We need a crop-spraying drone for contractors and larger farms with small, wet or steep fields where a tractor can't go. It has to lift 40 L (40 kg) of spray, put out 20 L/min, and stay up five minutes with a full tank on one battery. The farms' chargers are built for 52.2 V packs, so keep to that. If one motor quits, it must come down under control and not tumble. The pilot wants to see ahead and straight down. It should also notice obstacles ahead and behind, and report how much liquid is left.

Two people handle it all day, so aim for 52 kg with its battery and an empty tank. Folded, it rides on a trailer deck 2 m wide and 1.3 m long, under a cover 1 m high. Folding it and swapping the battery must take no tools. The tank is filled through a 75 mm nozzle. Expect 45 °C summers, dust, rain, rough ground, farm chemicals and a hose-down every evening.

We'll build 40,000 a year on our own lines. We make our own tooling, so a tool is fine if the volume pays for it, but I don't want pieces that need a skilled fitter or much handwork. It's a middle-priced machine: cost matters, though not at the price of a crash. How you make the pieces and what you buy in is up to you.

# The design

**What the aircraft has to carry**

I start from 52 kg plus 40 kg, so 92 kg at take-off. Hovering takes 92 × 9.81 / 4 = 226 N at each of four corners. For gusts and climbing I allow twice that, 450 N a corner. On the ground, I take a landing at twice the weight.

**1. Eight rotors on four arms**

- Four single rotors of the same size would each carry twice the thrust, and losing one tips the aircraft.
- Eight such rotors side by side need a ring of 1.375 / (2 sin 22.5°) = 1.8 m radius. From this frame's hinges the arms would be about 1.4 m long, and folded along the body they overhang a 1.3 m deck.
- So each arm carries two counter-turning rotors. A stopped motor leaves its partner working. The heads lean about their arms, neighbours opposite ways, which gives yaw control.

Head centres stand about 1,426 mm apart fore and aft, so rotors of 1,375 mm still pass each other. The heads' lean brings the lower pair closest, with about 35 mm to spare.

**2. Tank between the beams, battery behind it**

A plain 290 × 290 mm tank needs 476 mm of height for 40 L. Hung wholly under the frame, it would almost reach the ground. I stand it between two side beams and widen it to 400 mm above them. Its shoulders then rest on four load cells, which report the liquid left. The battery drops in behind.

**3. A frame of two castings and two beams**

Each die-cast crossframe includes two hinge forks, so the hinge needs no separate bracket. The beams are 25.4 × 50.8 × 3 mm aluminium box.

I estimate 170 N m at each corner joint. Two 8 mm dowels 55 mm apart carry it: 170 / 0.055 = 3.1 kN each, or 61 MPa in shear. Four M6 screws hold the joint shut.

**4. Arms that fold past each other**

The rear hinges sit 139 mm above the front ones, so the front arms fold under the rear ones.

- **Tube:** a rear arm is 770 mm long. At its socket's mouth, 450 N × 0.654 m = 294 N m gives 85 MPa in the 50 × 46 mm carbon tube. The root's rivets lie on its neutral axis.
- **Hinge:** 450 × 0.77 = 346 N m over 62 mm is 5.6 kN on each 16 mm pin, or 28 MPa. One long pin would block the cables. Two short ones leave 30 mm between their ends for a 16 mm bundle.
- **Lock:** a sprung hook drops behind a pin on the arm's root. Hall switches check both arm and lever.
- **Folded:** a moulded clip snaps over the tube.

**5. Direct-drive rotors with a hollow spindle**

| Axis | Needed | Available |
|---|---|---|
| Rotor | about 8 N m in hover, 16 at full thrust (estimates) | 9 rated, 18 for seconds |
| Spray disc | 0.083 kg/s × 942 rad/s × 0.032² m² = 0.08 N m | 0.1 |
| Pump | 10 L/min at 1 bar is 17 W; at 30 % efficiency and 9,000 rpm, 0.06 N m | 0.15 |
| Camera tilt | 55 g at 10 mm, 0.005 N m | 0.03 |

There is no reducer. Each bell runs on a 6005 and a 6806 bearing round a standing spindle. The spindle is bored 18 mm, so the atomizer's lance, hose and leads pass through the lower motor.

A 0.30 kg blade at 2,500 rpm pulls 0.30 × 0.29 × 262² = 6 kN. A 14 mm sleeve passes this to the bell below and, by friction, to the clamp plate above. The bolt's share depends on its preload, which isn't set yet. Beside the sleeve, the blade root sees about 6,000 / (22 × 10.4) = 26 MPa. The hole's edge sees about three times that. Before flight I have to check fatigue there in warm, moist nylon.

Blades are up to 11 mm thick, which cools slowly and sinks in one shot. I mould a core, then a skin over it, both in PA6-GF30.

**6. Two pumps, four atomizers**

Each pump feeds two atomizers at 5 L/min each. A magnet drives the impeller through a closed wall, so no shaft seal meets the chemicals. The pump housings, outlet tee and atomizer heads are filled polypropylene, the impeller is PPS, and the seals are FKM. A winged plug lets the strainer out by hand.

**7. Current, cables and hoses**

The battery has 14 cells in series, 52.2 V and 30 Ah. Hover at 92 kg draws about 230 A. The power board feeds each motor through a 70 A fuse and a pair of AWG10 leads. Controllers sit at the arm tips in finned cases, which keeps phase leads short.

Each controller has its own throttle line, with CAN in reserve. Power, signals and an 8 mm hose run inside the arm, gripped by rubber bungs in the frame and at the tube's outer end. Between the cables, a plain bung would leave over 40 mm² of its 16 mm bore open to the controllers' bay, so the outer one is gel-lined. The hollow lance would leave the bay open downward. Its hose and leads take about 13 mm of its 14.2 mm bore, which leaves no room for a bung's walls, so a gel-filled rubber collar sits on its upper end. The bay breathes through a membrane vent under the motor guard. Nose and tail bays have foam gaskets, cable grommets and membrane vents.

**How the pieces are made**

- **Die-cast A380:** crossframes, arm roots, motor mounts, bells, bases, clamps and radar bases. They need draft; fits, joint faces and threads are machined. A trim die and a brushing machine deburr the crossframes.
- **Injection moulded:** covers, trays, battery case, blades, pump and atomizer pieces. Walls are mostly 2.5 mm.
- **Blow-moulded HDPE:** the tank, with welded HDPE feet and outlet boss.
- **Sawn, bent or turned aluminium:** beams, landing hoops, crossbars and lances.
- **Extruded:** cable ducts and the battery's heat sink.
- **Stamped:** brackets, battery guides and latch.
- **Bought:** motor sets, bearings, carbon tubes, cells, connectors, radars, cameras, load cells, valves and flow meter.

**Order of assembly**

1. Screw the frame up in a jig, ream the dowel holes through beams and castings together, and press in the dowels.
2. Add landing gear, trays, boards, battery guides and load cells.
3. Build each arm with its motors, blades and atomizer, then pin it to the frame with its lock and clip.
4. Fit radars and camera.
5. Lower in the tank with its pumps, and pin its feet.
6. Connect leads and hoses, and close grommets, controllers and covers.
7. Drop in the battery until its latch clicks.

For service, the tank lifts out once its feet are unpinned, its harness unplugged and its hoses released. Arm power leads unplug at the power board but are soldered at the controllers. The battery is sealed and replaced whole.

**Check against the brief**

- **40 L:** not shown; I estimate 40.5 L, 1 % over. Needs a fill test, and a larger tank if it falls short.
- **Liquid left:** the load cells weigh the tank; to be tested, as hoses and leads also pull on it.
- **20 L/min:** drives are sufficient on paper; to be tested, once the losses in hoses and valves are set against the pumps' 1 bar.
- **Five minutes:** not shown yet. At the estimated weight, 24 usable Ah / 251 A = 5.7 min, but air at 45 °C instead of 15 °C multiplies the current by √(318 / 288) = 1.05 and leaves 5.5. To be flown at full load in heat.
- **52.2 V:** met.
- **52 kg:** missed. Pieces and wiring add up to an estimated 57.6 kg. Full thrust is then 1.9 times take-off weight, and hover torque rises to 8.5 N m of the 9 rated, a thin margin that a full-load hover has to confirm. I see no cheap way to shed 5.6 kg, so I ask the buyer: is this weight acceptable if the battery, with 10.6 kg of cells, is always carried separately, leaving at most 47 kg to lift?
- **One motor out:** to be tested. At its rated 9 N m the partner gives about 127 N. If the opposite arm matches that, the other two must lift 352 N each, at about 12.5 N m a motor, which is above their rating. With a full tank the pilot has to land at once; how long the motors bear this must be calculated against the time to land.
- **Trailer space:** met, about 1.7 m wide, 1.1 m long and 0.82 m high with the blades laid back.
- **No tools:** met for folding and battery. The arm clips' hold needs a pull test.
- **75 mm nozzle:** met; the neck is about 94 mm inside.
- **View and obstacles:** the view is met, as the camera tilts from 27° up to 83° down, which leaves the ground straight below 7° off the middle of its picture. The front radar faces ahead; what it detects is to be tested. The rear one's flat array would face the ground if its lead left at the top, so the drum hangs a quarter turn round, on a plate that reaches 118 mm down, past its lower screw at 106 mm, and the array faces back. The legs stand about 190 mm beside the array and 55 mm behind it, atan(190 / 55) = 74° off its middle. What it picks up needs a trial too. The rear radar's mount grips its crossbar by friction and may turn about 4° under load; to be tested.
- **45 °C:** to be tested. I estimate 113 °C in the battery board's copper before counting its heat sink. In that heat the cells give 251 × 1.05 / 30 = 8.8C, and their own heating still needs a sum.
- **Rain, dust, chemicals, washing:** the electronics sit behind gaskets or sealant, the motors drain, and gel closes the controllers' bays toward the arms and the lances; to be tested, above all how tightly the gel lies round the hoses and leads, and whether the collars stay on, as each grips only the 3 mm of lance above its nut. The battery's connector has no seal in the model yet and needs a gasket.
- **Rough ground:** needs a drop test, after a calculation of the legs and their welds at twice the weight, 1.9 kN.
- **40,000 a year with little handwork:** partly missed. At two a machine, 80,000 crossframes a year are too many to deburr by hand, hence the trim die and the brushing machine. But each frame's reamed pieces stay a matched set, so spare frames come whole, if the buyer agrees. The 40 power and phase leads soldered at the controllers are handwork too, and need plugs or a soldering machine.
- **Middle price:** not costed.

One more risk is blade flutter, estimated at 2,950 rpm against the motors' 2,500. Warm, moist nylon is softer, which that estimate has to count. The blades need a spin test before any flight.

design.py (build123d, millimetres) builds the pieces and their assembly, and ends with product, the parts list, where each made piece names the folder of its shop programs. Part 1 of 5:

FILE: design.py
"""Folding crop sprayer: four arms, eight coaxial rotors, 40 L tank, four atomizers. The tail points to +x."""
import math
from bisect import bisect
from contextlib import contextmanager
from functools import cache
from itertools import accumulate

from build123d import *


def tan(angle):
    return math.tan(math.radians(angle))


def polar(r, angle):
    return r * math.cos(math.radians(angle)), r * math.sin(math.radians(angle))


def grid(xs, ys):
    return [(x, y) for x in xs for y in ys]


def both(size):
    return -size, size


DRAFT = 1.5
WALL = 2.5  # mouldings
INSIDE_R, RIB_R = 1.2, 0.8  # inside corners of mouldings: between walls, and at ribs and thin walls
GROOVE_R = 0.4  # in the floors of O-ring grooves
SHUT_OFF = 4  # the lean of edges beside which a mould's halves shut on each other
PILOT = {2.9: 2.4, 3.5: 2.9, 4.2: 3.4}  # pilot holes of thread-forming screws
CLEAR = {2.9: 3.2, 3: 3.4, 3.5: 3.9, 4: 4.5, 4.2: 4.5, 5: 5.5, 6: 6.6}  # clearance holes
PITCH = {3: 0.5, 4: 0.7, 5: 0.8, 6: 1, 8: 1.25, 10: 1.5, 32: 2}
TAP_DRILL = {3: 2.5, 4: 3.3, 5: 4.2, 6: 5, 8: 6.8, 10: 8.5, 32: 30}
X, Y, Z = Vector(1, 0, 0), Vector(0, 1, 0), Vector(0, 0, 1)
ADD, CUT, CLIP = Mode.ADD, Mode.SUBTRACT, Mode.INTERSECT
SIDES = (-1, 1)

# Frame. A crossframe's x points away from the tank; the front one is the rear one turned over.
REAR_PITCH, FRONT_PITCH = 3, 6
REAR = Pos(284, 0, 637) * Rot(0, REAR_PITCH, 0)
FRONT = Pos(-306, 0, 498) * Rot(0, 180 + FRONT_PITCH, 0)
NOSE = FRONT * Rot(180, 0, 0)  # the front crossframe's place with z up
PIVOT_Y, ARM_SWEEP, FOLD = 215, 56, 118
FRAME_EDGE, FRAME_BACK, FRAME_WEB, FRAME_DRAFT = -35, 27, 5, 1  # the channel's open edge, its back and its web
FRAME_HALF, FRAME_FLANGE = 38, 6.2
CHEEK_TIP, CHEEK_BACK, CHEEK_GAP, PIVOT_BOSS, PIVOT_LAND = 98, 38, 32, 43, 13  # the hinge fork at each end
CHEEK_POCKETS = ((193, 19), (203, 29))  # milled seats in the fork: inner y, floor x
CHEEK_CORNER = 9.6
WINDOW_Y, WINDOW_D, TONGUE_WAY_X = 104, 36, 0  # cable ways
BEAM_W, BEAM_H, BEAM_WALL, BEAM_IN = 25.4, 50.8, 3, 148
BEAM_AIM, BEAM_SET_BACK = (-40, 0, -14), 12  # where the beam's axis points in a crossframe
TONGUE_FACE, TONGUE_T, TONGUE_TIP = BEAM_IN + BEAM_W - BEAM_WALL, 6, -122
TONGUE_KEEL = ((TONGUE_TIP + 8, -57.5), (-45.5, -38.6), (FRAME_EDGE, -FRAME_HALF))  # its lower edge follows the beam
BEAM_SCREWS, BUFFER_AT = ((-71, -35), (-97, -42), (-112, -27), (-86, -19)), (-66, -11)
BEAM_DOWELS, DOWEL_D, DOWEL_LENGTH = ((-58, -30), (-111, -46)), 8, 14  # they carry a joint's 170 N m at full thrust, 3.1 kN each
TRAY_SCREWS = grid(both(55), both(18))
DUCT_LENGTH, DUCT_WALL, DUCT_DEPTH, DUCT_LAP, DUCT_SCREWS = 240, 1.5, 20, 14, both(90)
# Landing gear
LEG_D, LEG_WALL, LEG_BEND, LEG_SPLAY, LEG_STUB = 22.225, 2.4, 50, 5.7, 52
LEG_X, LEG_Y, LEG_PLATE, LEG_SCREWS = -11, 168, (46, 62, 4.76), grid(both(14), both(22))
LEG_PLATE_CORNER, LEG_HOLE = 8, 22.3
FRONT_KNEE, REAR_KNEE = (-336, 140), (425, 135)
SKID = ((-298, 216, 0), (-200, 220, 0), (-92, 209, 97), (210, 209, 97), (312, 220, 0), (421, 220, 0))  # z: the tube's underside
BAR_D, BAR_WALL, FRONT_BAR_Z, REAR_BAR_Z = 19.05, 1.5, 265, 244
SADDLE_FOOT, SADDLE_FLOOR, SADDLE_LENGTH, SADDLE_HALF = 4, 15.5, 32, 21
# Arms. An arm's x runs out along the tube and its y points to the side to which it folds.
FRONT_ARM, REAR_ARM, CANT = 730, 770, 5  # pivot to rotor axis; the lean of the rotors about the arm
TUBE_D, TUBE_BORE, TUBE_START = 50, 46, 36
SOCKET_D, SOCKET_BORE = 57.5, TUBE_D + 0.2  # 0.1 glue gap
ROOT_START, ROOT_END, ROOT_RIVET, SOCKET_FLARE = 18, 116, 84, (0.8, 3)
LUG_R, LUG_UNDER, LUG_COLLAR, LUG_IN, LUG_FACE = 18, 23.5, 24, 19, CHEEK_GAP - 1.05
PIVOT_D, PIVOT_LENGTH, PIVOT_HEAD = 16, 28, (22, 3)  # two plain pins take an arm's 346 N m at full thrust, 5.6 kN each
PIVOT_CLIP = (15.2, 1)  # DIN 471 16 x 1: groove and thickness
HOOK_PLAY, PIN_GRIP = 0.1, 0.03
OPEN_STOP, STOP_SCREW = (84, -31.5, 20), 12  # the tip of a set screw that takes up the lock's play
MAGNET_X, SENSOR_SCREW_X = 42, 30
LEVER_PIVOT, CATCH_PIN, LOCK_PIN_D = (106, -64), (108, -41), 5
LEVER_REST, LEVER_MAGNET_X = polar(16, 180 - ARM_SWEEP), -51.5  # from the lever's pivot: the pin on which it rests, and its magnet
LEVER_ARM, LEVER_T, LEVER_SWING, SPRING_ARM, SPRING_D, SPRING_WIRE, SPRING_SEAT = 52, 6.6, 25, 24, 7, 0.8, 1.5
STOW_X, STOW_HALF, STOW_WALL, STOW_WEB = -154, 15, 4, 3  # the clip that keeps an arm folded: its place in a crossframe
STOW_FOOT, STOW_SCREWS = (-64, -28), grid(both(9), [-46])  # on the beam's outer face, from the arm's level
JAW_ROOM, JAW_GRIP, JAW_CREST, JAW_FLANK, JAW_LIP = 26, 6, (20, 5), 40, 8  # the crest: how far past the tube's middle, and its radius
JAW_ROOT, JAW_SWING = 3, 7.5  # where a jaw leaves the clip's back, and how far the passing tube spreads it

# Motor head: x along the arm, z along the rotor axis.
MOUNT_BACK, MOUNT_TIP, MOUNT_HALF, MOUNT_SIDE, MOUNT_SOCKET, MOUNT_RIVET = -60, 44, 50, 36, -136, -112
MOUNT_MID = (MOUNT_BACK + MOUNT_TIP) / 2
FULL_THRUST = 450  # N from a pair of rotors: the four lift twice the take-off weight of 92 kg
MOTOR_SCREWS, SPIGOT_D, SPIGOT_LENGTH, PHASE_WAY = grid(both(20), both(20)), 27, 8, (26, 0, 14)
ESC_SIZE, ESC_DEPTH, ESC_FLOOR, ESC_FINS, ESC_FIN_PITCH = (51, 49), 10, 3, 11, 7.5
ESC_SCREWS, ESC_BOARD, ESC_BOARD_SCREWS, ESC_BOARD_Z = grid(both(46), both(46)), (88, 82, 21), ((-39, 0), (39, 0), (-26, -34), (26, -34)), 7
CASE_GASKET, CASE_GAP, CASE_WAY = 1, 0.8, (48, 44.5, 12)  # its thickness, free and squeezed, and its opening
THERMAL_PAD, THERMAL_PAD_T, PAD_RELIEF = (-20, 20, -19, 19, 2), 3.6, (34, 8.5)  # squeezed to 3
GUARD_ROWS, GUARD_EDGE = ((MOUNT_TIP + 0.5, 63, -72, 72, 2.8), (62, 58, -63, 63, 2.6), (93, 43, -45, 45, 2.3)), 16
GUARD_SCREWS, GUARD_SEAT, GUARD_RELIEF = both(36), MOUNT_TIP + 2, 59
LAMP_X, LAMP_D, LAMP_LENGTH = -156, 64, 38
# Motor, from its mounting face: stator 100 x 33
BASE_D, BASE_T = 108, 4
STATOR_D, STATOR_BORE, STATOR_Z, STATOR_H, STATOR_TEETH, COIL_OVER = 100, 74, 13, 33, 36, 4
ROTOR_D, ROTOR_BORE, ROTOR_Z, ROTOR_POLES, AIR_GAP = 111, 106.6, (7, 54), 42, 0.5
LOW_BEARING, LOW_BEARING_Z = (30, 42, 7), 30  # 6806
TOP_BEARING, TOP_BEARING_Z = (25, 47, 12), 53  # 6005
BEARING_SPACER = (41.275, 0.9, TOP_BEARING_Z - LOW_BEARING_Z - LOW_BEARING[2] - 0.3)  # between the outer rings: diameter, wall, length
SPINDLE_BORE, SPINDLE_TOP, CLIP_GROOVE, CLIP_T = 18, 69, 23.9, 1.2  # DIN 471 25 x 1.2
BELL_D, BELL_TOP, BELL_VENTS = 118, 68, (35, 57, 79, 101, 123, 145)
# Rotor
ROTOR_RADIUS, BLADE_PIVOT, BLADE_ROOT_R, BLADE_ROOT_T, BLADE_SWING = 687.5, 44, 18, 10.4, 105
BLADE_WASHER, CLAMP_T, CLAMP_SCREW_Y = (14.2, 34, 0.5), 3, 33
CLAMP_DRAIN = (5, 7)  # two notches in the clamp's collar let water off the top bearing: width, height
BLADE_SLEEVE, SLEEVE_SEAT = (8.2, 14, 15), 2  # a blade's pivot, let into the bell, which so takes its pull of 6 kN at 2500 rpm
BLADE_PAD, PAD_SQUEEZE = (14.2, 22, 2.5), 0.4  # the PTFE-faced rubber washer that presses a blade onto its plain one
BLADE_SECTIONS = (  # from the pivot: station, ahead, behind, pitch, thickness; stiff enough in torsion to flutter only above 2900 rpm
    (30, 17, 17, 0, 9.8), (46, 17, 18, 4, 10.2), (70, 21, 28, 13, 11), (110, 30, 56, 19, 11), (160, 35, 68, 18, 10.5), (240, 34, 62, 14.5, 9.4),
    (340, 30, 51, 11.5, 8), (450, 24, 40, 9.5, 6.2), (550, 18, 31, 8, 4.4), (610, 11, 27, 7.3, 3), (ROTOR_RADIUS - BLADE_PIVOT, -3, 25, 7, 1.8))
BLADE_NECK, BLADE_TAPER = 80, (0.8, 2)  # along the neck a full section turns into one that is thickest at a fifth of its chord
CORE_SHARE, CORE_NOSE, CORE_TAIL, CORE_END = 0.4, 3, (0.87, 0.6), 480  # so thick a blade is moulded in two shots, a core and a skin
CORE_PIPS, PIP_D, GATE_FLAT = (112, 220, 350, 420), 3, 0.15  # the pips centre the core in the skin's mould
BLADE_CAMBER, BLADE_EDGE, BLADE_KNOTS = 0.045, 1, [0, 0.05, 0.13, 0.25, 0.42, 0.61, 0.8, 1]
# Atomizer, from the joint between its stalk and its head; the lance stands at +x.
LANCE_D, LANCE_BORE, FRONT_LANCE, REAR_LANCE = 22.225, 14.225, 135, 215  # lengths under the spindle
LANCE_THREAD, LANCE_SLOT, LANCE_SCREW = 11, (8, 48, 88), 17  # the slot's width and ends, and the screw, from the lower end
LANCE_COLLAR = (SPINDLE_BORE - 0.4, 22, 10)  # it grips the lance's upper end; the gel in it is left off
LANCE_FOOT = Pos(86, 0, 46) * Rot(0, -10, 0)  # the lance's lower end: the atomizer leans inward
SLEEVE_Z, SLEEVE_BOSS = (2, 11, 23, 30), 15.2
STALK_D, STALK_H, STALK_SCREWS = 40, 68, both(24)
FEED_DEPTH, FEED_Z, FEED_PORT, FEED_FACE = 24, -8, 10, 27
SMALL_SHAFT, SHAFT_FLAT, SMALL_MOTOR_SCREWS = 6, 2.5, both(9.5)
DISC_D, DISC_Z, DISC_T, DISC_RIB, DISC_RIBS, DISC_TEETH = 64, -32, 2, 3, 12, 48

# Tank: x from its parting plane, z from the floor.
TANK = Pos(-62, 0, 0)
TANK_WALL, TANK_EDGE, TANK_DRAFT = 3.2, 22, 1.2
TANK_FLOOR, TANK_SHOULDER, TANK_TOP = 274, 622, 782
TANK_WAIST, TANK_CHEST, TANK_FRONT, TANK_BROW, TANK_BACK = 145, 200, -156, -124, 137
FLUTE_R, FLUTE_DEPTH, FLUTE_Y, FLUTE_Z = 22, 19, (-72, 0, 72), (342, 660)  # upright ribs keep the back wall off the battery
BEAD_Z, BEAD_DEPTH, BEAD_FLANK = (450, 545), 12, 40  # level ones keep the sides off the beams
FILLER_Y, FILLER_D, FILLER_TOP, FILLER_PITCH = -85, 100, 808, 5
NECK_RIB, NECK_THREAD, CAP_PLAY = (30, 1, 1), 12.5, 0.3  # a round thread that strips off its core: flank angle, crest radius, height; its start under the mouth
OUTLET_X, OUTLET_D, SUMP_DEPTH, LEVEL_AT, LEVEL_SEAL = 32, 27, 18, (-30, 40), (15, 20, 6, 0.5)
OUTLET_BOSS, OUTLET_FLANGE, OUTLET_SCREWS = 14, (25, 32, 4), grid(both(20), both(27))
FILTER_THREAD, FILTER_END, FILTER_GRIP, FILTER_SEAL, STRAINER_D = 32, -30, 11, 34, 22  # the filter's chamber in the tee
FILTER_RELIEF = (3.15, 1.3)  # behind the plug's thread: width and depth
CAP_H, CAP_RIBS, CAP_SQUEEZE, FLANK_STEP = 21, 16, 0.3, 1.6
GASKET_T, CAP_GASKET = 2, (FILLER_D - 14, FILLER_D + 2 * NECK_RIB[2] + 0.3)
CELL_SIZE, CELL_SCREWS, CELL_BUTTON, CELL_DOME = (70, 12.7, 12), (-54, -40), 16, 6  # load cell, from its button
FOOT_HALF, FOOT_PIN_D, FOOT_PIN_DROP, FOOT_PIN_PLAY = 10, 4, 9.4, 1  # the pin that keeps the tank down passes the cell without touching it
RISER_H, RISER_LENGTH = 31.75, 30
# Pumps: z out along the shaft, from the housing's joint face.
TEE_TOP, TEE_HALF, TEE_D, TEE_SHELF, METER_SCREWS = 20, 42, 27, -2, ((44, 0), (64, 0))
TEE_LEAD_IN = 0.8  # it clears the rounded root of a pump's spigot
PUMP_Y, PUMP_CHAMBER, PUMP_DEPTH, PUMP_INLET, PUMP_INLET_END = 58, 46, 13, 22, -32
PUMP_FLANGE, PUMP_SCREWS, PUMP_OUTLET, PUMP_FACE = 35.5, [polar(31, a) for a in (0, 90, 180, 270)], (18, -7), 30
SPIDER_Z, THRUST_Z, THRUST_WASHER, SPINDLE_LENGTH, SEAL_X = -18, -4.3, (5.1, 9, 1), 40, 43
BARRIER_T, CAN_D, CAN_TOP, SPINDLE_D = 4, 32, 28.5, 5
COUPLING_Z, INNER_MAGNET, OUTER_MAGNET = (6, 20), (10, 27), (34, 42)
CUP_D, CUP_FLOOR, CUP_TOP, LANTERN_TOP, PUMP_MOTOR = 44.45, 30, 37, 46, (44, 40)
METER_BOX = (38, 82, 70, 27)  # flow meter: from x, to x, half width, half height
# Battery
BATTERY = REAR * Pos(-119, 0, 0)
PACK_HALF, PACK_CORNER, PACK_FLOOR, PACK_RIM, PACK_TOP, PACK_DRAFT = (77, 131), 18, -236, 62, 102, 0.8
PACK_LUG, PACK_SCREWS = (14, 156, 8), grid(both(48), both(134.2))  # lug: half width, reach, underside
PACK_CHEEK, LID_EAR, LID_RIB = (21, 144.7), 3.5, (1.5, 16)  # the cheeks centre the pack between its guides
CELLS, CELL_PITCH, CELL_BLOCK = 14, 16.5, (126, 268)
BMS_BOARD, BMS_Y, BMS_Z = (110, 218, 4), -14, 46
BMS_SCREWS, CELL_POSTS, SWITCH_Y = grid(both(48), (-36, 102)), ((30, 40), (24, -26)), -80  # on the board
SINK_LENGTH, SINK_KEEL, SINK_FOOT, SINK_HEAD, SINK_FINS, SINK_FIN = 100, 5, (28, 3), 18.5, 6, (2, 20)  # the main switch's heat sink
SINK_SCREWS, SINK_SPACER, SINK_PAD, SINK_GAP = [(0, SWITCH_Y + y) for y in both(24)], (3.2, 6, 6), 1, 0.8
PLUG_X, PLUG_HALF, PLUG_H, PLUG_SCREWS, PLUG_BLADES = 118, (17, 44), 24, both(36), 10
HANDLE_SPAN, HANDLE_H, BUTTON_AT = 62, 30, (45, 90)
GUIDE_T, GUIDE_SCREWS, GUIDE_PLAY = 3.04, ((-26, -38), (-8, -26)), 0.15
CATCH_X, CATCH_HALF, CATCH_Y, CATCH_TOP = 112, 8, 52.5, 88  # the step on the lid's nose that the latch snaps over
LATCH_T, LATCH_HALF, LATCH_BEND, LATCH_Y, LATCH_SCREWS = 0.76, 16, 4.6, 60, both(9)
LATCH_HEEL, LATCH_LEAF, LATCH_H, LATCH_TAB, LATCH_FLARE = 6, -11.2, 60, 15, 30  # from the latch's screws
# Nose and tail, in their crossframes' coordinates. Rows: x, half width, z0, z1, fullness.
TRAY_RIM, BOARD_X, BOARD_T = 45, 38, 1.6
TRAY_GATE_Z = -48  # the sprue's scar lies on the back where no crossframe covers it
TAIL_ROWS, TAIL_EDGE = ((TRAY_RIM, 150, -108, 98, 6), (85, 147, -92, 95, 6), (138, 138, -38, 84, 5)), 20
NOSE_ROWS, NOSE_EDGE = ((TRAY_RIM, 150, -84, 75, 6), (105, 141, -82, 58, 5), (150, 108, -80, 22, 4.5), (190, 70, -78, -14, 4.5)), 10
HOOD_SCREWS, HOOD_EAR_Y = grid(both(153), (-48, 38)), 55
HOOD_CLEAR = 3.6  # ISO 273 coarse, as cover and tray shrink unlike
HOOD_GASKET, TRAY_LIP = (3.5, 1.5), TRAY_RIM - 1  # its width and thickness; the lip on which it is squeezed by a third
GROMMETS = {"Power": (13, 26), "Loom": (6, 20), "Lead": (3.4, 16), "Aerial": (1.1, 6)}  # bore and hole; a cable's plugs pass its hole
TAIL_WAYS = {"arm": (WINDOW_Y, 0, "Power", SIDES), "feed": (122, -54, "Power", SIDES), "cell": (120, 48, "Lead", SIDES), "rtk": (102, 57, "Lead", SIDES),
             "trunk": (91, -52, "Loom", [1]), "payload": (91, -78, "Loom", [1]), "radar": (90, -64, "Lead", [-1])}  # y, z, grommet, sides
NOSE_WAYS = {"arm": (WINDOW_Y, 0, "Lead", SIDES), "cell": (118, 48, "Lead", SIDES), "aerial": (99, -56, "Aerial", SIDES),
             "trunk": (120, -52, "Loom", [-1]), "gimbal": (86, -66, "Lead", [-1]), "radar": (98, 50, "Lead", [1])}
LOCK_NOTCH, LOCK_LEAD, VENT_Z, VENT_DISC = (3.5, 7), 2.6, -66, (12, 0.4)
POWER_BOARD, SPRAY_BOARD, HUB_BOARD, FLIGHT_BOARD = (156, 104, 30), (156, 62, -62), (156, 78, 27), (156, 54, -46)  # width, height, z of the middle
FLIGHT_SCREWS, FLIGHT_COVER, FLIGHT_EAR = grid(both(36), both(21)), (31, 27, 10), 2
SOCKET_POSTS, SOCKET_SCREWS, SOCKET_Z, POST_HOLE = both(16), both(36), 51, 5.3
VISION_Z, VISION_SCREWS = -48, both(34)
# Radars, camera and antennas
RADAR_D, RADAR_BASE_H, RADAR_H, RADAR_FLOOR = 110, 20, 158, 3
RADAR_EARS, RADAR_SCREWS, RADAR_WAY = [polar(59.5, a) for a in (0, 120, 240)], grid((-22,), both(26)), (-24, 0)
RADAR_LIP, RADAR_VENT = RADAR_BASE_H - 1, (41, 0, 5)  # the lip on which the radome's gasket is squeezed by a third; the breather's place and hole
PEDESTAL_X, PEDESTAL_SCREW_Y, PEDESTAL_SIZE, PEDESTAL_EAR = -5, 70, (29, 62), 4.5
RADAR_SEAT = Pos(30, 0, 62) * Rot(0, FRONT_PITCH - FRAME_DRAFT, 0)  # the front radar on its pedestal
SHEET_T, SHEET_BEND = 3.04, 4  # aluminium brackets
HANGER_X, HANGER_Y, HANGER_DROP, HANGER_CORNER, DRUM_AT = (-52, 26), 75, 118, 6, (-14, -80)
BAR_CLAMP_Y, BAR_CLAMP_SCREWS, BAR_CLAMP_HALF, BAR_SQUEEZE = both(60), both(17), 10, 0.3
GIMBAL_FOOT, GIMBAL_HEEL, GIMBAL_SCREW_X, GIMBAL_CHEEK, GIMBAL_AT, GIMBAL_SCREWS = (-7, 20), 10, 15, 18, (68, 80), both(9)
CAMERA_D, CAMERA_W, TILT_MOTOR, TILT_BORE = 42, 40, (28, 7, 18), 4
AERIAL_Y, AERIAL_H, RTK_H, RTK_D = 95, 88, 86, 26

# The four corners: front or rear, side, and the angles of the upper and lower rotor from the arm.
CORNERS = {"front left": (True, -1, 25, 10), "front right": (True, 1, 80, 95), "rear left": (False, -1, 95, 70), "rear right": (False, 1, 20, 160)}

PARKED = {True: (25, 25), False: (25, 56)}  # how far folded blades trail outboard of a front or a rear arm: upper, lower
HOVER_AMPS, FEED_AMPS, PHASE_AMPS = 28, 35, 45  # a motor's share at 92 kg; what its feed and its phases carry at its rated 9 N m
MOTOR_PADS, PHASE_PADS, PACK_PADS = (3.6, 7, 9), (3.6, 7, 13), (5.5, 10, 11)
BUS, SIGNALS = "+12V GND CANH CANL", "CANH CANL THROTTLE RETURN"
THROTTLES = [f"THROTTLE_{k}" for k in range(1, 9)]  # a line of its own from the flight computer to each controller
TRUNK, NOSE_LINK = " ".join(["NOSE_12V GND TAIL_12V GND CANH CANL", *THROTTLES[4:]]), " ".join([BUS, *THROTTLES])
PAYLOAD = "PUMPS GND PUMP_A PUMPS GND PUMP_B METER_12V GND FLOW_A FLOW_B LEVEL GND"
# Sockets of each board from J1 on: plug or wire pads (hole, pad, pitch), place, turn, nets from pin 1
SOCKETS = {
    "Controller board": {"power": (MOTOR_PADS, 29, 16, 90, "GND VBAT"), "motor": (PHASE_PADS, 0, -16, 0, "U V W"), "bus": ("PH", 22, 32, 0, SIGNALS),
                         "lamp": ("PH", 8, 35, 0, "+12V LAMP"), "atomizer": ("XH", -9, 34, 0, "SPIN GND DISC TACHO +12V VALVE")},
    "Power board": {**{f"{end} {deck} {side}": ("XT90", side * 58, y, 90 + 90 * side, f"GND FEED_{first + side}") for side in SIDES
                       for end, deck, y, first in (("rear", 1, 14, 6), ("rear", -1, -1, 7), ("front", 1, -21, 2), ("front", -1, -36, 3))},
                    **{f"arm {side}": ("XH", side * 58, 28, 0, f"CANH CANL THROTTLE_{6 + side} THROTTLE_{7 + side} GND") for side in SIDES},
                    **{f"rtk {side}": ("PH", side * 58, 42, 0, "RTK_12V GND CANH CANL") for side in SIDES},
                    "trunk": ("Micro-Fit", 16, -38, 0, TRUNK), "link": ("Micro-Fit", -10, -38, 0, "PUMPS GND TAIL_12V GND CANH CANL")},
    "Spray board": {"link": ("Micro-Fit", -10, 20, 0, "PUMPS GND " + BUS), "payload": ("XH", 40, 22, 0, PAYLOAD), "radar": ("XH", -40, 22, 0, "RADAR_12V GND CANH CANL"),
                    **{f"lock {side}": ("PH", side * 64, 22, 90, f"+3V3 GND LOCK_{k}") for side, k in zip(SIDES, "AB")},
                    **{f"cell {side}": ("PH", side * 58, -8, 90, f"+3V3 GND CELL_{k}+ CELL_{k}-") for side, k in zip(SIDES, "AB")}},
    "Hub board": {"trunk": ("Micro-Fit", -32, -28, 0, TRUNK), "link": ("PH", 30, -28, 0, NOSE_LINK), "radar": ("XH", 52, 27, 90, "RADAR_12V GND CANH CANL"),
                  **{f"arm {side}": ("XH", side * 56, -27, 90, f"CANH CANL THROTTLE_{2 - side} THROTTLE_{3 - side} GND") for side in SIDES},
                  **{f"lock {side}": ("PH", side * 66, 8, 90, f"+3V3 GND LOCK_{k}") for side, k in zip(SIDES, "AB")},
                  **{f"cell {side}": ("PH", side * 58, -9, 90, f"+3V3 GND CELL_{k}+ CELL_{k}-") for side, k in zip(SIDES, "AB")}},
    "Flight board": {"link": ("PH", 59, 19, 0, NOSE_LINK), "gimbal": ("PH", -48, 0, 90, "GIMBAL_12V GND CANH CANL GIMBAL_12V GND VIDEO+ VIDEO-"),
                     "vision": ("PH", 46, -8, 90, "VISION_12V GND CANH CANL"),
                     **{f"aerial {side}": ("U.FL", side * 63, -18, 0, f"AERIAL_{k} GND") for side, k in zip(SIDES, "AB")}},
    "Battery board": {"plus": (PACK_PADS, -12, 36, 90, "VBAT VBAT VBAT"), "minus": (PACK_PADS, -12, -8, 90, "PACK- PACK- PACK-"),
                      "balance": ("PH", 0, 100, 0, " ".join(f"CELL{k}" for k in range(CELLS + 1)) + " HEAT"), "button": ("PH", 36, 72, 90, "BUTTON GND"), "bus": ("PH", -30, 14, 90, "CANH_PLUG CANL_PLUG")},
}
WIRE_COLOURS = {**dict.fromkeys(("VBAT", "FEED", "PUMPS", "SPIN", "U"), "red"), **dict.fromkeys(("GND", "PACK-", "V"), "black"), "+3V3": "violet", "CANH": "yellow", "CANL": "green", "W": "blue"}
HOSE_D, SIGNAL_D, FEED_D, BUNG_BORE, BUNG_T, BUNG_GRIP, BUNG_X = 8, 3.6, 13.6, 16, 6, 0.4, MOUNT_BACK - 14
LAMP_WAY, TIE_MOUNT = (0, 16, 3), (12.7, 3.6)


# ---------------------------------------------------------------- features

def point(place, *xyz):
    return (place * Pos(*xyz)).position


def heading(place, way):
    return point(place, Vector(way)) - place.position


def outline(*corners):
    """A flat face through corners (x, y) or (x, y, radius)."""
    spots, ends, edges = [Vector(c[0], c[1]) for c in corners], [], []
    for k, (corner, p) in enumerate(zip(corners, spots)):
        back, on = (spots[k - 1] - p).normalized(), (spots[(k + 1) % len(spots)] - p).normalized()
        radius, half = corner[2] if len(corner) > 2 else 0, math.radians(back.get_angle(on)) / 2
        ends.append((p + back * radius / math.tan(half), p + on * radius / math.tan(half)))
        if radius:
            edges.append(Edge.make_three_point_arc(ends[k][0], p + (back + on).normalized() * (radius / math.sin(half) - radius), ends[k][1]))
    edges += [Edge.make_line(ends[k - 1][1], a) for k, (a, _) in enumerate(ends) if (a - ends[k - 1][1]).length > 1e-5]
    face = Face(Wire(edges))
    return face if face.normal_at().Z > 0 else outline(*corners[::-1])


def oblong(x0, x1, y0, y1, radius=0):
    return outline((x0, y0, radius), (x1, y0, radius), (x1, y1, radius), (x0, y1, radius))


def symmetric(*corners):
    """The outline whose half at y > 0 is given."""
    return outline(*corners, *[(c[0], -c[1], *c[2:]) for c in corners[::-1]])


def prism(face, plane, height, draft=0):
    """The face stood on the plane; it narrows by draft on its way to height, which may be negative."""
    solid = Solid.extrude_taper(face, (0, 0, abs(height)), draft) if draft else Solid.extrude(face, (0, 0, abs(height)))
    return (solid if height > 0 else solid.mirror(Plane.XY)).moved(plane.location)


def slab(face, plane, half, draft=0):
    """A prism to both sides of its parting plane."""
    if not draft:
        return prism(face, plane.offset(-half), 2 * half)
    return prism(face, plane, half, draft).fuse(prism(face, plane, -half, draft))


def rod(at, way, d, length, draft=0):
    plane = Plane(Vector(at), z_dir=way)
    return Solid.make_cone(d / 2, d / 2 - length * tan(draft), length, plane) if draft else Solid.make_cylinder(d / 2, length, plane)


def turned(*corners):
    """The section (r, z) revolved about z."""
    return Solid.revolve(outline(*corners).moved(Plane.XZ.location), 360, Axis.Z)


def ring(bore, d, z0, z1):
    return turned((bore / 2, z0), (d / 2, z0), (d / 2, z1), (bore / 2, z1))


def level(z):
    return Plane.XY.offset(z)


def seams(before, feature, after):
    """The edges along which an added feature meets the body."""
    return [e for e in after.edges() if all(solid.shell().distance_to(e @ 0.5) < 1e-3 for solid in (before, feature))]


def drill(holes):
    """Cuts holes (at, way, d, depth, kind); through holes are drill, ream or tap, blind ones seat or blind tap."""
    pilots = [rod(at, way, TAP_DRILL[d], depth + 3 * PITCH[d]) for at, way, d, depth, kind in holes if kind == "blind tap"]
    add([rod(at, way, d, depth) for at, way, d, depth, _ in holes] + pilots, mode=CUT)


def hoop_section(x, half, z0, z1, power):
    """A full, rounded outline across x: power 2 is an ellipse, 6 nearly square."""
    mid, edges = (z0 + z1) / 2, []
    for high in (z1 - mid, z0 - mid):
        turns = [k * math.pi / 400 for k in range(401)]
        rise = [abs(math.sin(t)) ** (2 / power) if 0 < k < 400 else 0 for k, t in enumerate(turns)]
        fine = [Vector(x, half * math.copysign(abs(math.cos(t)) ** (2 / power), math.cos(t)), mid + high * r) for t, r in zip(turns, rise)]
        run = [0, *accumulate((b - a).length for a, b in zip(fine, fine[1:]))]
        spots = [(bisect(run, s := run[-1] * k / 16) - 1, s) for k in range(1, 16)]
        points = [fine[0], *(fine[i] + (fine[i + 1] - fine[i]) * ((s - run[i]) / (run[i + 1] - run[i])) for i, s in spots), fine[-1]]
        ways = [Z * math.copysign(run[-1] / 16, way * high) for way in (1, -1)]
        edges.append(Edge.make_spline(points, ways, parameters=list(range(17)), scale=False))
    return Wire(edges)


@cache
def hood(rows, edge, inset=0):
    """A smooth cup along x through rows (x, half width, z0, z1, power); its flat end has a round edge. With inset: the room in it."""
    slope = lambda k, i: (rows[min(k + 1, len(rows) - 1)][i] - rows[max(k - 1, 0)][i]) / (rows[min(k + 1, len(rows) - 1)][0] - rows[max(k - 1, 0)][0])
    laid = [[r[0], *(r[i] + way * inset * math.hypot(1, slope(k, i)) for i, way in ((1, -1), (2, 1), (3, -1))), r[4]] for k, r in enumerate(rows)]
    laid[0][0] -= bool(inset)
    (x, half, z0, z1, power), radius = laid.pop(), edge - inset
    for angle in (10, 25, 40, 55, 70, 82):
        across, along = polar(radius, angle)
        laid.append([x - inset - polar(radius, 82)[1] + along, half - radius + across, z0 + radius - across, z1 - radius + across, power])
    steps = [math.hypot(b[0] - a[0], max(abs(v - u) for u, v in zip(a[1:4], b[1:4]))) for a, b in zip(laid, laid[1:])]
    rates = [[(v - u) / h for u, v in zip(a, b)] for a, b, h in zip(laid, laid[1:], steps)]
    slopes = [rates[0], *([2 * p * q / (p + q) if p * q > 0 else 0 for p, q in zip(a, b)] for a, b in zip(rates, rates[1:])), rates[-1]]
    sections = []
    for i in range(20):
        s, k = i * sum(steps) / 19, 0
        while k < len(steps) - 1 and s > steps[k]:
            s, k = s - steps[k], k + 1
        t, h = s / steps[k], steps[k]
        sections.append(hoop_section(*((1 + 2 * t) * (1 - t) ** 2 * a + t * (1 - t) ** 2 * h * p + t * t * (3 - 2 * t) * b + t * t * (t - 1) * h * q
                                       for a, b, p, q in zip(laid[k], laid[k + 1], slopes[k], slopes[k + 1]))))
    return Solid.make_loft(sections)


# ---------------------------------------------------------------- frame and landing gear

def fork(side):
    """The place of the open arm in a crossframe."""
    return Pos(0, side * PIVOT_Y, 0) * Rot(0, 0, side * ARM_SWEEP) * Rot(90 - 90 * side, 0, 0)


def cheek(x, y):
    return tuple(point(fork(1), x, y, 0))[:2]


def flange_face(x, y, up):
    """A place on a crossframe's drafted upper (1) or lower (-1) face, with z pointing out of it."""
    return Pos(x, y, up * (FRAME_HALF - (x - FRAME_EDGE) * tan(FRAME_DRAFT))) * Rot(90 - 90 * up, 0, 0) * Rot(0, FRAME_DRAFT, 0)


def web_corner(inset):
    """Where the web, inset from its back, turns out along the arm."""
    x, y = cheek(0, inset - CHEEK_BACK)
    return FRAME_BACK - inset, y + (FRAME_BACK - inset - x) * tan(ARM_SWEEP)


def fork_cores():
    """Four slides, each with its way out: a pin casts the pivot hole, and a punch a pocket in the boss beside it."""
    with BuildPart() as slide:
        add(rod((0, 0, CHEEK_GAP + 44), -Z, PIVOT_D + 2, 46, 1))
        add(prism(oblong(FRAME_EDGE + 9, -PIVOT_LAND, *both(PIVOT_LAND - 3.5), 2), level(FRAME_HALF - 1), 26, -1.5))
        add(prism(oblong(FRAME_EDGE + 8, PIVOT_LAND, *both(PIVOT_LAND)), level(CHEEK_GAP + 24), 20))
    return [(Pos(0, y) * Rot(X=90 - 90 * up) * slide.part, Z * up) for y, up in grid(both(PIVOT_Y), SIDES)]


def frame_plan():
    return symmetric((FRAME_EDGE, PIVOT_Y + 18, 14), (*cheek(CHEEK_TIP, 20), 14), cheek(CHEEK_TIP, -CHEEK_BACK), (*web_corner(0), 20))


def frame_wedge(half):
    return slab(symmetric((FRAME_EDGE - 5, half + 5 * tan(FRAME_DRAFT)), (FRAME_EDGE + 200, half - 200 * tan(FRAME_DRAFT))), Plane.XZ, 400)


@cache
def crossframe_casting():
    tongue_run, tongue_draft = FRAME_BACK - 2 - TONGUE_TIP, 0.52
    with BuildPart() as room:
        add(slab(symmetric((FRAME_EDGE - 3, 340), (cheek(170, FRAME_WEB - CHEEK_BACK)), (*web_corner(FRAME_WEB), 25)), Plane.XY, 60))
        add(frame_wedge(FRAME_HALF - FRAME_FLANGE), mode=CLIP)
        fillet([e for e in room.edges() if abs(e.center().Z) > 20 and e.center().X > 0 and abs(e.center().Y) < 330], 1.5)
    with BuildPart() as tongue:  # it reaches into the side beam
        add(prism(outline((FRAME_BACK, 34), (FRAME_EDGE + 2, 33), (FRAME_EDGE + 2, 10, 3), (TONGUE_TIP, -19.5, 4),
                          (TONGUE_TIP, -56, 4), *TONGUE_KEEL, (FRAME_EDGE + 2, -36), (FRAME_BACK, -36)), Plane.XZ, -PIVOT_Y))
        grow = tongue_run * tan(tongue_draft)
        add(slab(outline((TONGUE_TIP - 1, TONGUE_FACE - TONGUE_T), (FRAME_BACK - 2, TONGUE_FACE - TONGUE_T - grow),
                         (FRAME_BACK - 2, TONGUE_FACE + grow), (TONGUE_TIP - 1, TONGUE_FACE)), Plane.XY, 60), mode=CLIP)
    ex, ey = cheek(*LEVER_PIVOT)
    with BuildPart() as ear:  # for the lock lever
        add(prism(oblong(ey - 7.2, ey + 7.2, 4, 10.6, 1), Plane.YZ.offset(ex - 42), 50, 1))
        add(slab(outline((ex - 44, ey - 8), (ex + 6, ey - 6, 5.9), (ex + 6, ey + 6, 5.9), (ex - 44, ey + 8)), Plane.XY, 20), mode=CLIP)
        add(slab(oblong(0, 150, 2 - CHEEK_BACK, 0), Plane(fork(1)), 20), mode=CUT)
    with BuildPart() as frame:
        add(slab(frame_plan(), Plane.XY, 60))
        add(frame_wedge(FRAME_HALF), mode=CLIP)
        fillet([e for e in frame.edges() if abs(e.center().Z) > 30 and e.center().X > 20 and abs(e.center().Y) < 250], 3)
        add(room.part, mode=CUT)
        boss = prism(oblong(PIVOT_Y - PIVOT_LAND, PIVOT_Y + PIVOT_LAND, FRAME_HALF - 4, PIVOT_BOSS + 0.65, 2), Plane.YZ.offset(FRAME_EDGE), PIVOT_LAND - FRAME_EDGE, tongue_draft)
        ends = [tongue.part, ear.part, ear.part.mirror(Plane.XY), boss, boss.mirror(Plane.XY)]
        add(ends + [end.mirror(Plane.XZ) for end in ends])
        add([rod((FRAME_BACK - FRAME_WEB, y, 0), X, WINDOW_D + 0.8, FRAME_WEB, 4.5) for y in both(WINDOW_Y)], mode=CUT)
        add([slide for slide, _ in fork_cores()], mode=CUT)
    return frame.part


def crossframe_holes():
    holes = [((FRAME_BACK, y, z), -X, 4, FRAME_WEB, "tap") for y, z in TRAY_SCREWS]
    on_flange = lambda place, d: holes.append((place.position, heading(place, -Z), d, FRAME_FLANGE + 1, "tap"))
    for side in SIDES:
        at, inward = fork(side), heading(fork(side), Y)
        holes += [((0, side * PIVOT_Y, PIVOT_BOSS), -Z, PIVOT_D + 2, 2 * PIVOT_BOSS, "ream"),  # H7, for the pivot bushes
                  *((point(at * Pos(*LEVER_PIVOT), *spot, 0) + Z * 11, -Z, LOCK_PIN_D - PIN_GRIP, 22, "ream") for spot in ((0, 0), LEVER_REST)),
                  (point(at, OPEN_STOP[0], -CHEEK_BACK, OPEN_STOP[2]), inward, 6, FRAME_WEB, "tap"),
                  (point(at, LEVER_PIVOT[0] - SPRING_ARM, -CHEEK_BACK, 0), inward, SPRING_D + 0.4, SPRING_SEAT, "seat"),
                  (point(at, SENSOR_SCREW_X, -CHEEK_BACK, 0), inward, 3, FRAME_WEB, "tap"),
                  ((TONGUE_WAY_X, side * (TONGUE_FACE + 2), 0), Y * -side, WINDOW_D, TONGUE_T + 5, "drill")]
        holes += [((x, side * TONGUE_FACE, z), Y * -side, 6, TONGUE_T + 1, "tap") for x, z in (*BEAM_SCREWS, BUFFER_AT)]
        holes += [((x, side * TONGUE_FACE, z), Y * -side, DOWEL_D - PIN_GRIP, TONGUE_T + 1, "ream") for x, z in BEAM_DOWELS]
        for up in SIDES:
            for spot in LEG_SCREWS:
                on_flange(flange_face(LEG_X, side * LEG_Y, up) * Pos(*spot), 5)
        on_flange(flange_face(PEDESTAL_X, side * PEDESTAL_SCREW_Y, -1), 4)
        on_flange(flange_face(*GIMBAL_FOOT, 1) * Pos(side * GIMBAL_SCREW_X, 0), 4)
        on_flange(flange_face(LEG_X, side * AERIAL_Y, 1), 6)
    for x in LATCH_SCREWS:
        on_flange(REAR.inverse() * latch_place() * Pos(x, 0), 4)
    return holes


def make_crossframe():
    with BuildPart() as frame:
        add(crossframe_casting())
        for side in SIDES:
            add(prism(oblong(FRAME_EDGE - 1, FRAME_BACK, *both(PIVOT_Y + 20)), level(side * PIVOT_BOSS), side * 3), mode=CUT)  # the pivot bosses' faces
            for y, floor in CHEEK_POCKETS:
                add(prism(oblong(side * y, side * 340, *both(CHEEK_GAP), CHEEK_CORNER), Plane.YZ.offset(floor), -110), mode=CUT)
            add(slab(oblong(TONGUE_TIP - 1, FRAME_EDGE - 1, side * TONGUE_FACE, side * (TONGUE_FACE + 5)), Plane.XY, 70), mode=CUT)
        drill(crossframe_holes())
    return frame.part


def beam_span():
    return point(FRONT, *BEAM_AIM), point(REAR, *BEAM_AIM)


def beam_length():
    front, rear = beam_span()
    return round((rear - front).length - 2 * BEAM_SET_BACK)


def beam_place(side):
    """A side beam's middle; its x runs up toward the tail."""
    front, rear = beam_span()
    along = (rear - front).normalized()
    return Plane((front + rear) / 2 + Y * side * (BEAM_IN + BEAM_W / 2), along, along.cross(Y)).location


def beam_holes():
    own = beam_place(0).inverse()
    across = [(point(own * end, x, 0, z), CLEAR[6]) for end in (FRONT, REAR) for x, z in (*BEAM_SCREWS, BUFFER_AT)]
    across += [(point(own * BATTERY, x, 0, z), PILOT[4.2]) for x, z in GUIDE_SCREWS]
    across += [(point(own * end, STOW_X + x, 0, z), PILOT[4.2]) for end in (FRONT, REAR) for x, z in STOW_SCREWS]
    across += [(Vector(x, 0, (DUCT_LAP - BEAM_H) / 2), PILOT[2.9]) for x in DUCT_SCREWS]
    holes = [(at + Y * BEAM_W / 2, -Y, d, BEAM_W, "drill") for at, d in across]
    holes += [(point(own * end, x, 0, z) + Y * BEAM_W / 2, -Y, DOWEL_D - PIN_GRIP, BEAM_W, "ream") for end in (FRONT, REAR) for x, z in BEAM_DOWELS]
    return holes + [((cell_station(lift) + x, 0, BEAM_H / 2), -Z, PILOT[4.2], BEAM_WALL, "drill") for lift in (0, RISER_H) for x in CELL_SCREWS]


def make_side_beam():
    with BuildPart() as beam:
        with BuildSketch(Plane.YZ):
            RectangleRounded(BEAM_W, BEAM_H, BEAM_WALL + 0.5)
            RectangleRounded(BEAM_W - 2 * BEAM_WALL, BEAM_H - 2 * BEAM_WALL, 0.5, mode=CUT)
        extrude(amount=beam_length() / 2, both=True)
        drill(beam_holes())
    return beam.part


def duct_section():
    inner, top, floor = BEAM_W / 2, DUCT_LAP - BEAM_H / 2, -BEAM_H / 2 - DUCT_DEPTH
    half = [(inner, floor, 3), (inner, top), (inner + DUCT_WALL, top), (inner + DUCT_WALL, floor - DUCT_WALL, 3 + DUCT_WALL)]
    return half + [(-c[0], *c[1:]) for c in half[::-1]]


def duct_holes():
    return [((x, BEAM_W / 2 + DUCT_WALL, (DUCT_LAP - BEAM_H) / 2), -Y, CLEAR[2.9], DUCT_WALL, "drill") for x in DUCT_SCREWS]


def make_cable_duct():
    with BuildPart() as duct:
        add(slab(outline(*duct_section()), Plane.YZ, DUCT_LENGTH / 2))
        drill(duct_holes())
    return duct.part


def leg_seat(front, side):
    return FRONT * flange_face(LEG_X, side * LEG_Y, 1) if front else REAR * flange_face(LEG_X, side * LEG_Y, -1)


def leg_line(front, side):
    """A leg's top, hip and knee."""
    seat, (x, z) = leg_seat(front, side), FRONT_KNEE if front else REAR_KNEE
    hip = point(seat, 0, 0, LEG_STUB)
    return [point(seat, 0, 0, 1), hip, Vector(x, hip.Y + side * math.hypot(x - hip.X, z - hip.Z) * tan(LEG_SPLAY), z)]


def hoop_corners(side):
    return leg_line(True, side) + [Vector(x, side * y, z + LEG_D / 2) for x, y, z in SKID] + leg_line(False, side)[::-1]


def hoop_holes(side):
    return [(point(at, 0, 0, -LEG_D / 2 - 0.5), heading(at, Z), CLEAR[6], LEG_D + 1, "drill") for at in (saddle_place(True, side), saddle_place(False, side))]


def landing_hoop(side):
    corners = hoop_corners(side)
    with BuildPart() as hoop:
        with BuildLine() as path:
            start = corners[0]
            for before, corner, after in zip(corners, corners[1:], corners[2:]):
                way_in, way_out = (corner - before).normalized(), (after - corner).normalized()
                reach = LEG_BEND * tan(way_in.get_angle(way_out) / 2)
                Line(start, corner - way_in * reach)
                start = corner + way_out * reach
                TangentArc(corner - way_in * reach, start, tangent=way_in)
            Line(start, corners[-1])
        with BuildSketch(Plane(corners[0], z_dir=corners[1] - corners[0])):
            Circle(LEG_D / 2)
            Circle(LEG_D / 2 - LEG_WALL, mode=CUT)
        sweep(path=path.wire())
        drill(hoop_holes(side))
    return hoop.part


def make_left_hoop():
    return landing_hoop(-1)


def make_right_hoop():
    return landing_hoop(1)


def make_leg_flange():
    with BuildPart() as flange:
        with BuildSketch():
            RectangleRounded(*LEG_PLATE[:2], LEG_PLATE_CORNER)
            Circle(LEG_HOLE / 2, mode=CUT)
            with Locations(LEG_SCREWS):
                Circle(CLEAR[5] / 2, mode=CUT)
        extrude(amount=LEG_PLATE[2])
    return flange.part


def saddle_place(front, side):
    """Where a crossbar's axis meets a leg's; z points along the bar and x up the leg."""
    _, hip, knee = leg_line(front, side)
    up = hip - knee
    return Plane(knee + up * (((FRONT_BAR_Z if front else REAR_BAR_Z) - knee.Z) / up.Z), (up.X, 0, up.Z), Y * -side).location


def make_bar_saddle():
    leg = heading(Rot(0, -LEG_SPLAY, 0), X)
    with BuildPart() as socket:  # cored down to the shell on both sides of the land on which the bar stops
        add(rod((0, 0, SADDLE_FOOT), Z, BAR_D - 0.15, SADDLE_LENGTH, -0.6))
        add([rod(leg * -40, leg, LEG_D + 6, 80), prism(oblong(-20, 20, -4.4, 4.4), level(SADDLE_FLOOR), -8, -2)], mode=CUT)
    with BuildPart() as saddle:
        add(rod(leg * -40, leg, LEG_D + 6, 80))
        add(prism(oblong(*both(SADDLE_HALF), -20, 20), level(SADDLE_FOOT), 20, 2), mode=CLIP)
        add(rod((0, 0, SADDLE_FOOT), Z, BAR_D + 6.5, SADDLE_LENGTH - SADDLE_FOOT, 1))
        add(rod(leg * -40, leg, LEG_D, 80), mode=CUT)
        add(socket.part, mode=CUT)
        Cylinder(CLEAR[6] / 2, 2 * SADDLE_LENGTH, mode=CUT)
    return saddle.part


def bar_length(front):
    return 2 * (saddle_place(front, 1).position.Y - SADDLE_FLOOR)


def crossbar(front):
    with BuildPart() as bar:
        with BuildSketch():
            Circle(BAR_D / 2)
            Circle(BAR_D / 2 - BAR_WALL, mode=CUT)
        extrude(amount=bar_length(front))
    return bar.part


def make_front_crossbar():
    return crossbar(True)


def make_rear_crossbar():
    return crossbar(False)


# ---------------------------------------------------------------- arm roots and locks

def socket_core(mouth, way, depth, through):
    """The drafted bore of a tube socket as cast, with a lead-in and the shoulder on which the tube stops."""
    r = SOCKET_BORE / 2 - 0.3
    return turned((0, 0), (r + SOCKET_FLARE[0], 0), (r, SOCKET_FLARE[1]), (r - depth * tan(0.6), depth), (TUBE_BORE / 2, depth), (TUBE_BORE / 2 - (through - depth) * tan(2), through), (0, through)).moved(Plane((mouth, 0, 0), z_dir=way).location)


def lug_cores():
    """Pins on slides that cast the pivot holes, and their ways out."""
    return [(rod((0, 0, up * (LUG_IN + 45)), Z * -up, PIVOT_D, 46, 1), Z * up) for up in SIDES]


def root_core():
    return socket_core(ROOT_END, -X, ROOT_END - TUBE_START, ROOT_END - ROOT_START + 0.5)

@cache
def arm_root_casting():
    with BuildPart() as lug:
        add(slab(outline((-LUG_R - 2, LUG_UNDER), (ROOT_START + 4, LUG_UNDER), (56, SOCKET_D / 2 - 4), (56, SOCKET_D / 2 - 1), (LUG_R - 3, LUG_FACE + 0.5), (-LUG_R - 2, LUG_FACE + 0.5)), Plane.XZ, LUG_R + 1, 0.6))
        add(prism(symmetric((-LUG_R, LUG_R, LUG_R), (16, LUG_R, 12), (29, 9, 12), (58, 5)), Plane.XY, 40), mode=CLIP)
    with BuildPart() as collar:  # it lengthens the pivot pin's seat
        add(slab(oblong(*both(LUG_R), LUG_IN, LUG_UNDER + 1), Plane.XZ, LUG_R, 0.6))
        add(rod((0, 0, 0), Z, LUG_COLLAR, LUG_FACE), mode=CLIP)
    cx, cy = CATCH_PIN
    with BuildPart() as ear:
        add(prism(oblong(cx - 7.5, cx + 7.5, 3.8, 10, 1), Plane.XZ.offset(22), 28, DRAFT))
        add(slab(outline((cx - 8, -20), (cx - 6, cy - 6, 6), (cx + 6, cy - 6, 6), (cx + 8, -20)), Plane.XY, 20), mode=CLIP)
    with BuildPart() as root:
        add(rod((ROOT_START - 1, 0, 0), X, SOCKET_D, ROOT_END - ROOT_START + 1))
        add(slab(outline((ROOT_START, 0), (ROOT_START + 1, 32), (ROOT_END + 1, 32), (ROOT_END + 1, -32), (ROOT_START + 1, -32)), Plane.XY, 40), mode=CLIP)
        add([half for side in (lug, collar, ear) for half in (side.part, side.part.mirror(Plane.XY))])
        add(rod(OPEN_STOP, Y, 7.5, 22, -DRAFT))
        add(rod((MAGNET_X, -20, 0), -Y, 12, 12, 3))
        add(root_core(), mode=CUT)
        add([pin for pin, _ in lug_cores()], mode=CUT)
    return root.part


def arm_root_holes():
    holes = [((*CATCH_PIN, 10), -Z, LOCK_PIN_D - PIN_GRIP, 20, "ream"), ((MAGNET_X, -32, 0), Y, 6.1, 3, "seat")]
    for up in SIDES:
        holes += [((0, 0, up * LUG_FACE), Z * -up, PIVOT_D, LUG_FACE - LUG_IN, "ream"), ((ROOT_RIVET, up * SOCKET_D / 2, 0), Y * -up, 4.1, 5, "drill")]
    return holes


def make_arm_root():
    with BuildPart() as root:
        add(arm_root_casting())
        add(rod((TUBE_START, 0, 0), X, SOCKET_BORE, ROOT_END), mode=CUT)
        add([prism(oblong(-30, 30, -30, 30), level(up * LUG_FACE), up * 2) for up in SIDES], mode=CUT)  # the lugs' milled faces
        drill(arm_root_holes())
    return root.part


def lock_lever_casting():
    """Its hook lies behind the root's catch pin, so that the pull runs through its pivot; a squeeze on the tail frees the arm.

    Its heel rests on a pin of the frame, so that the opening arm meets its ramp. In flight the lean of the rotors holds the arm against its open stop.
    """
    to_pin = Vector(CATCH_PIN) - Vector(LEVER_PIVOT)
    face, throat = to_pin.length + LOCK_PIN_D / 2 + HOOK_PLAY, LOCK_PIN_D / 2 + 0.3
    heel = Vector(LEVER_REST).rotate(Axis.Z, to_pin.get_angle(Y)).X + LOCK_PIN_D / 2
    hook = outline((-5, -3), (6, -3), (14, 14, 8), (14, face + 9, 5), (7, face + 9, 2), (-3.5, face + 1.2), (-3.5, face), (throat, face, 2), (throat, face - 7, 2),
                   (heel, 15.5, 2), (heel, 2, 3))
    with BuildPart() as lever:
        add(slab(hook.rotate(Axis.Z, -to_pin.get_angle(Y)), Plane.XY, LEVER_T / 2, 3))
        add(slab(oblong(-LEVER_ARM - 4, 2, -4, 4, 3.9), Plane.XY, LEVER_T / 2, 3))
        add(turned((0, -4.5), (7.2, -4.5), (7.5, 0), (7.2, 4.5), (0, 4.5)))
        add(rod((-SPRING_ARM, 2, 0), Y, 5, 5, 10))  # the spring's seat
    return lever.part


def make_lock_lever():
    with BuildPart() as lever:
        add(lock_lever_casting())
        drill(lock_lever_holes())
    return lever.part


def lock_lever_holes():
    return [((0, 0, 4.5), -Z, LOCK_PIN_D + 0.1, 9, "drill"), ((LEVER_MAGNET_X, 0, LEVER_T / 2), -Z, 4.1, LEVER_T, "drill")]


def spring_length():
    return -LEVER_PIVOT[1] - CHEEK_BACK + SPRING_SEAT - 4


def make_lock_spring():
    with BuildPart() as spring:
        add(ring(SPRING_D - 2 * SPRING_WIRE, SPRING_D, 0, spring_length()))  # the room that its coils take
    return spring.part


def stow_reach():
    """From the beam's outer face to the middle of the folded tube."""
    return PIVOT_Y + STOW_X * tan(ARM_SWEEP + FOLD) - BEAM_IN - BEAM_W


def jaw_side(grow):
    """The corners of a jaw's inner face, or of the face that lies grow outside it, from the clip's back to its lip."""
    reach, (past, radius), rise = stow_reach(), JAW_CREST, grow * tan(JAW_FLANK / 2)
    (run, lift), (cos, sin) = polar(JAW_LIP, JAW_FLANK), polar(1, JAW_FLANK)
    crest, low = reach + past, TUBE_D / 2 - JAW_GRIP + radius - radius / cos
    return [(reach - JAW_ROOM - 2 - grow, JAW_ROOM + grow, JAW_ROOM - 1 + grow), (crest - (JAW_ROOM - low) / tan(JAW_FLANK) + rise, JAW_ROOM + grow, 2 * radius + grow),
            (crest, low + grow / cos, radius - grow), (crest + run - grow * sin, low + lift + grow * cos, INSIDE_R)]


def arm_clip_pins():
    """For the screws."""
    return [rod((x, -1, z), Y, CLEAR[4.2], STOW_WALL + 1) for x, z in STOW_SCREWS]


def make_arm_clip():
    """Its two jaws snap over the folded arm's tube, and keep the root at its buffer."""
    t, (toe, heel), back = STOW_WALL, STOW_FOOT, jaw_side(STOW_WALL / 2)[0][0]
    jaws = symmetric(*jaw_side(0), *jaw_side(t)[::-1])
    knee, neck = back - 2 * t, STOW_WEB / 2
    leg = outline((0, toe), (t, toe, INSIDE_R), (t, heel, INSIDE_R), (knee + neck, -neck, t), (back, -neck), (back, neck), (knee, neck, t + STOW_WEB), (0, heel, t + INSIDE_R))
    with BuildSketch() as section:
        add([jaws, leg])
        fillet([v for v in section.vertices() if all(face.outer_wire().distance_to(v) < 1e-3 for face in (jaws, leg))], INSIDE_R)
    with BuildPart() as clip:
        add(prism(section.face(), Plane.YZ, STOW_HALF))
        draft(clip.faces().filter_by(Axis.X, reverse=True), Plane.YZ, 0.6)
        band, web = clip.part, prism(outline((t / 2, toe + t), (3 * t, toe + t, t), (knee + neck, -1), (t / 2, heel)), Plane.YZ, neck, 3)
        add(web)
        fillet([e for e in seams(band, web, clip.part) if e.center().X > 0.1], RIB_R)
        mirror(about=Plane.YZ)
        add(arm_clip_pins(), mode=CUT)
    return clip.part


def make_frame_bung():
    """Rubber discs grip the arm's bundle on both sides of the hinge."""
    return flat_ring(BUNG_BORE, WINDOW_D + BUNG_GRIP, BUNG_T)


def make_tube_bung():
    x, y, d = LAMP_WAY
    with BuildPart() as bung:
        add(flat_ring(BUNG_BORE, TUBE_BORE + BUNG_GRIP, BUNG_T))
        add(rod((x, y, 0), Z, d, BUNG_T), mode=CUT)
    return bung.part


def arm_tube(corner):
    """The root's rivets lie on the tube's neutral axis; left and right tubes differ by the lean of their heads."""
    front, side = CORNERS[corner][:2]
    arm, across = FRONT_ARM if front else REAR_ARM, heading(Rot(-head_roll(front, side), 0, 0), Y)
    with BuildPart() as tube:
        with BuildSketch(Plane.YZ.offset(TUBE_START)):
            Circle(TUBE_D / 2)
            Circle(TUBE_BORE / 2, mode=CUT)
        extrude(amount=arm + MOUNT_BACK - TUBE_START)
        add(rod(X * ROOT_RIVET - across * TUBE_D, across, 4.1, 2 * TUBE_D), mode=CUT)
        add(rod((arm + MOUNT_RIVET, -TUBE_D, 0), Y, 4.1, 2 * TUBE_D), mode=CUT)
        add(rod((arm + LAMP_X, 0, 0), Z, 9, TUBE_D), mode=CUT)
    return tube.part
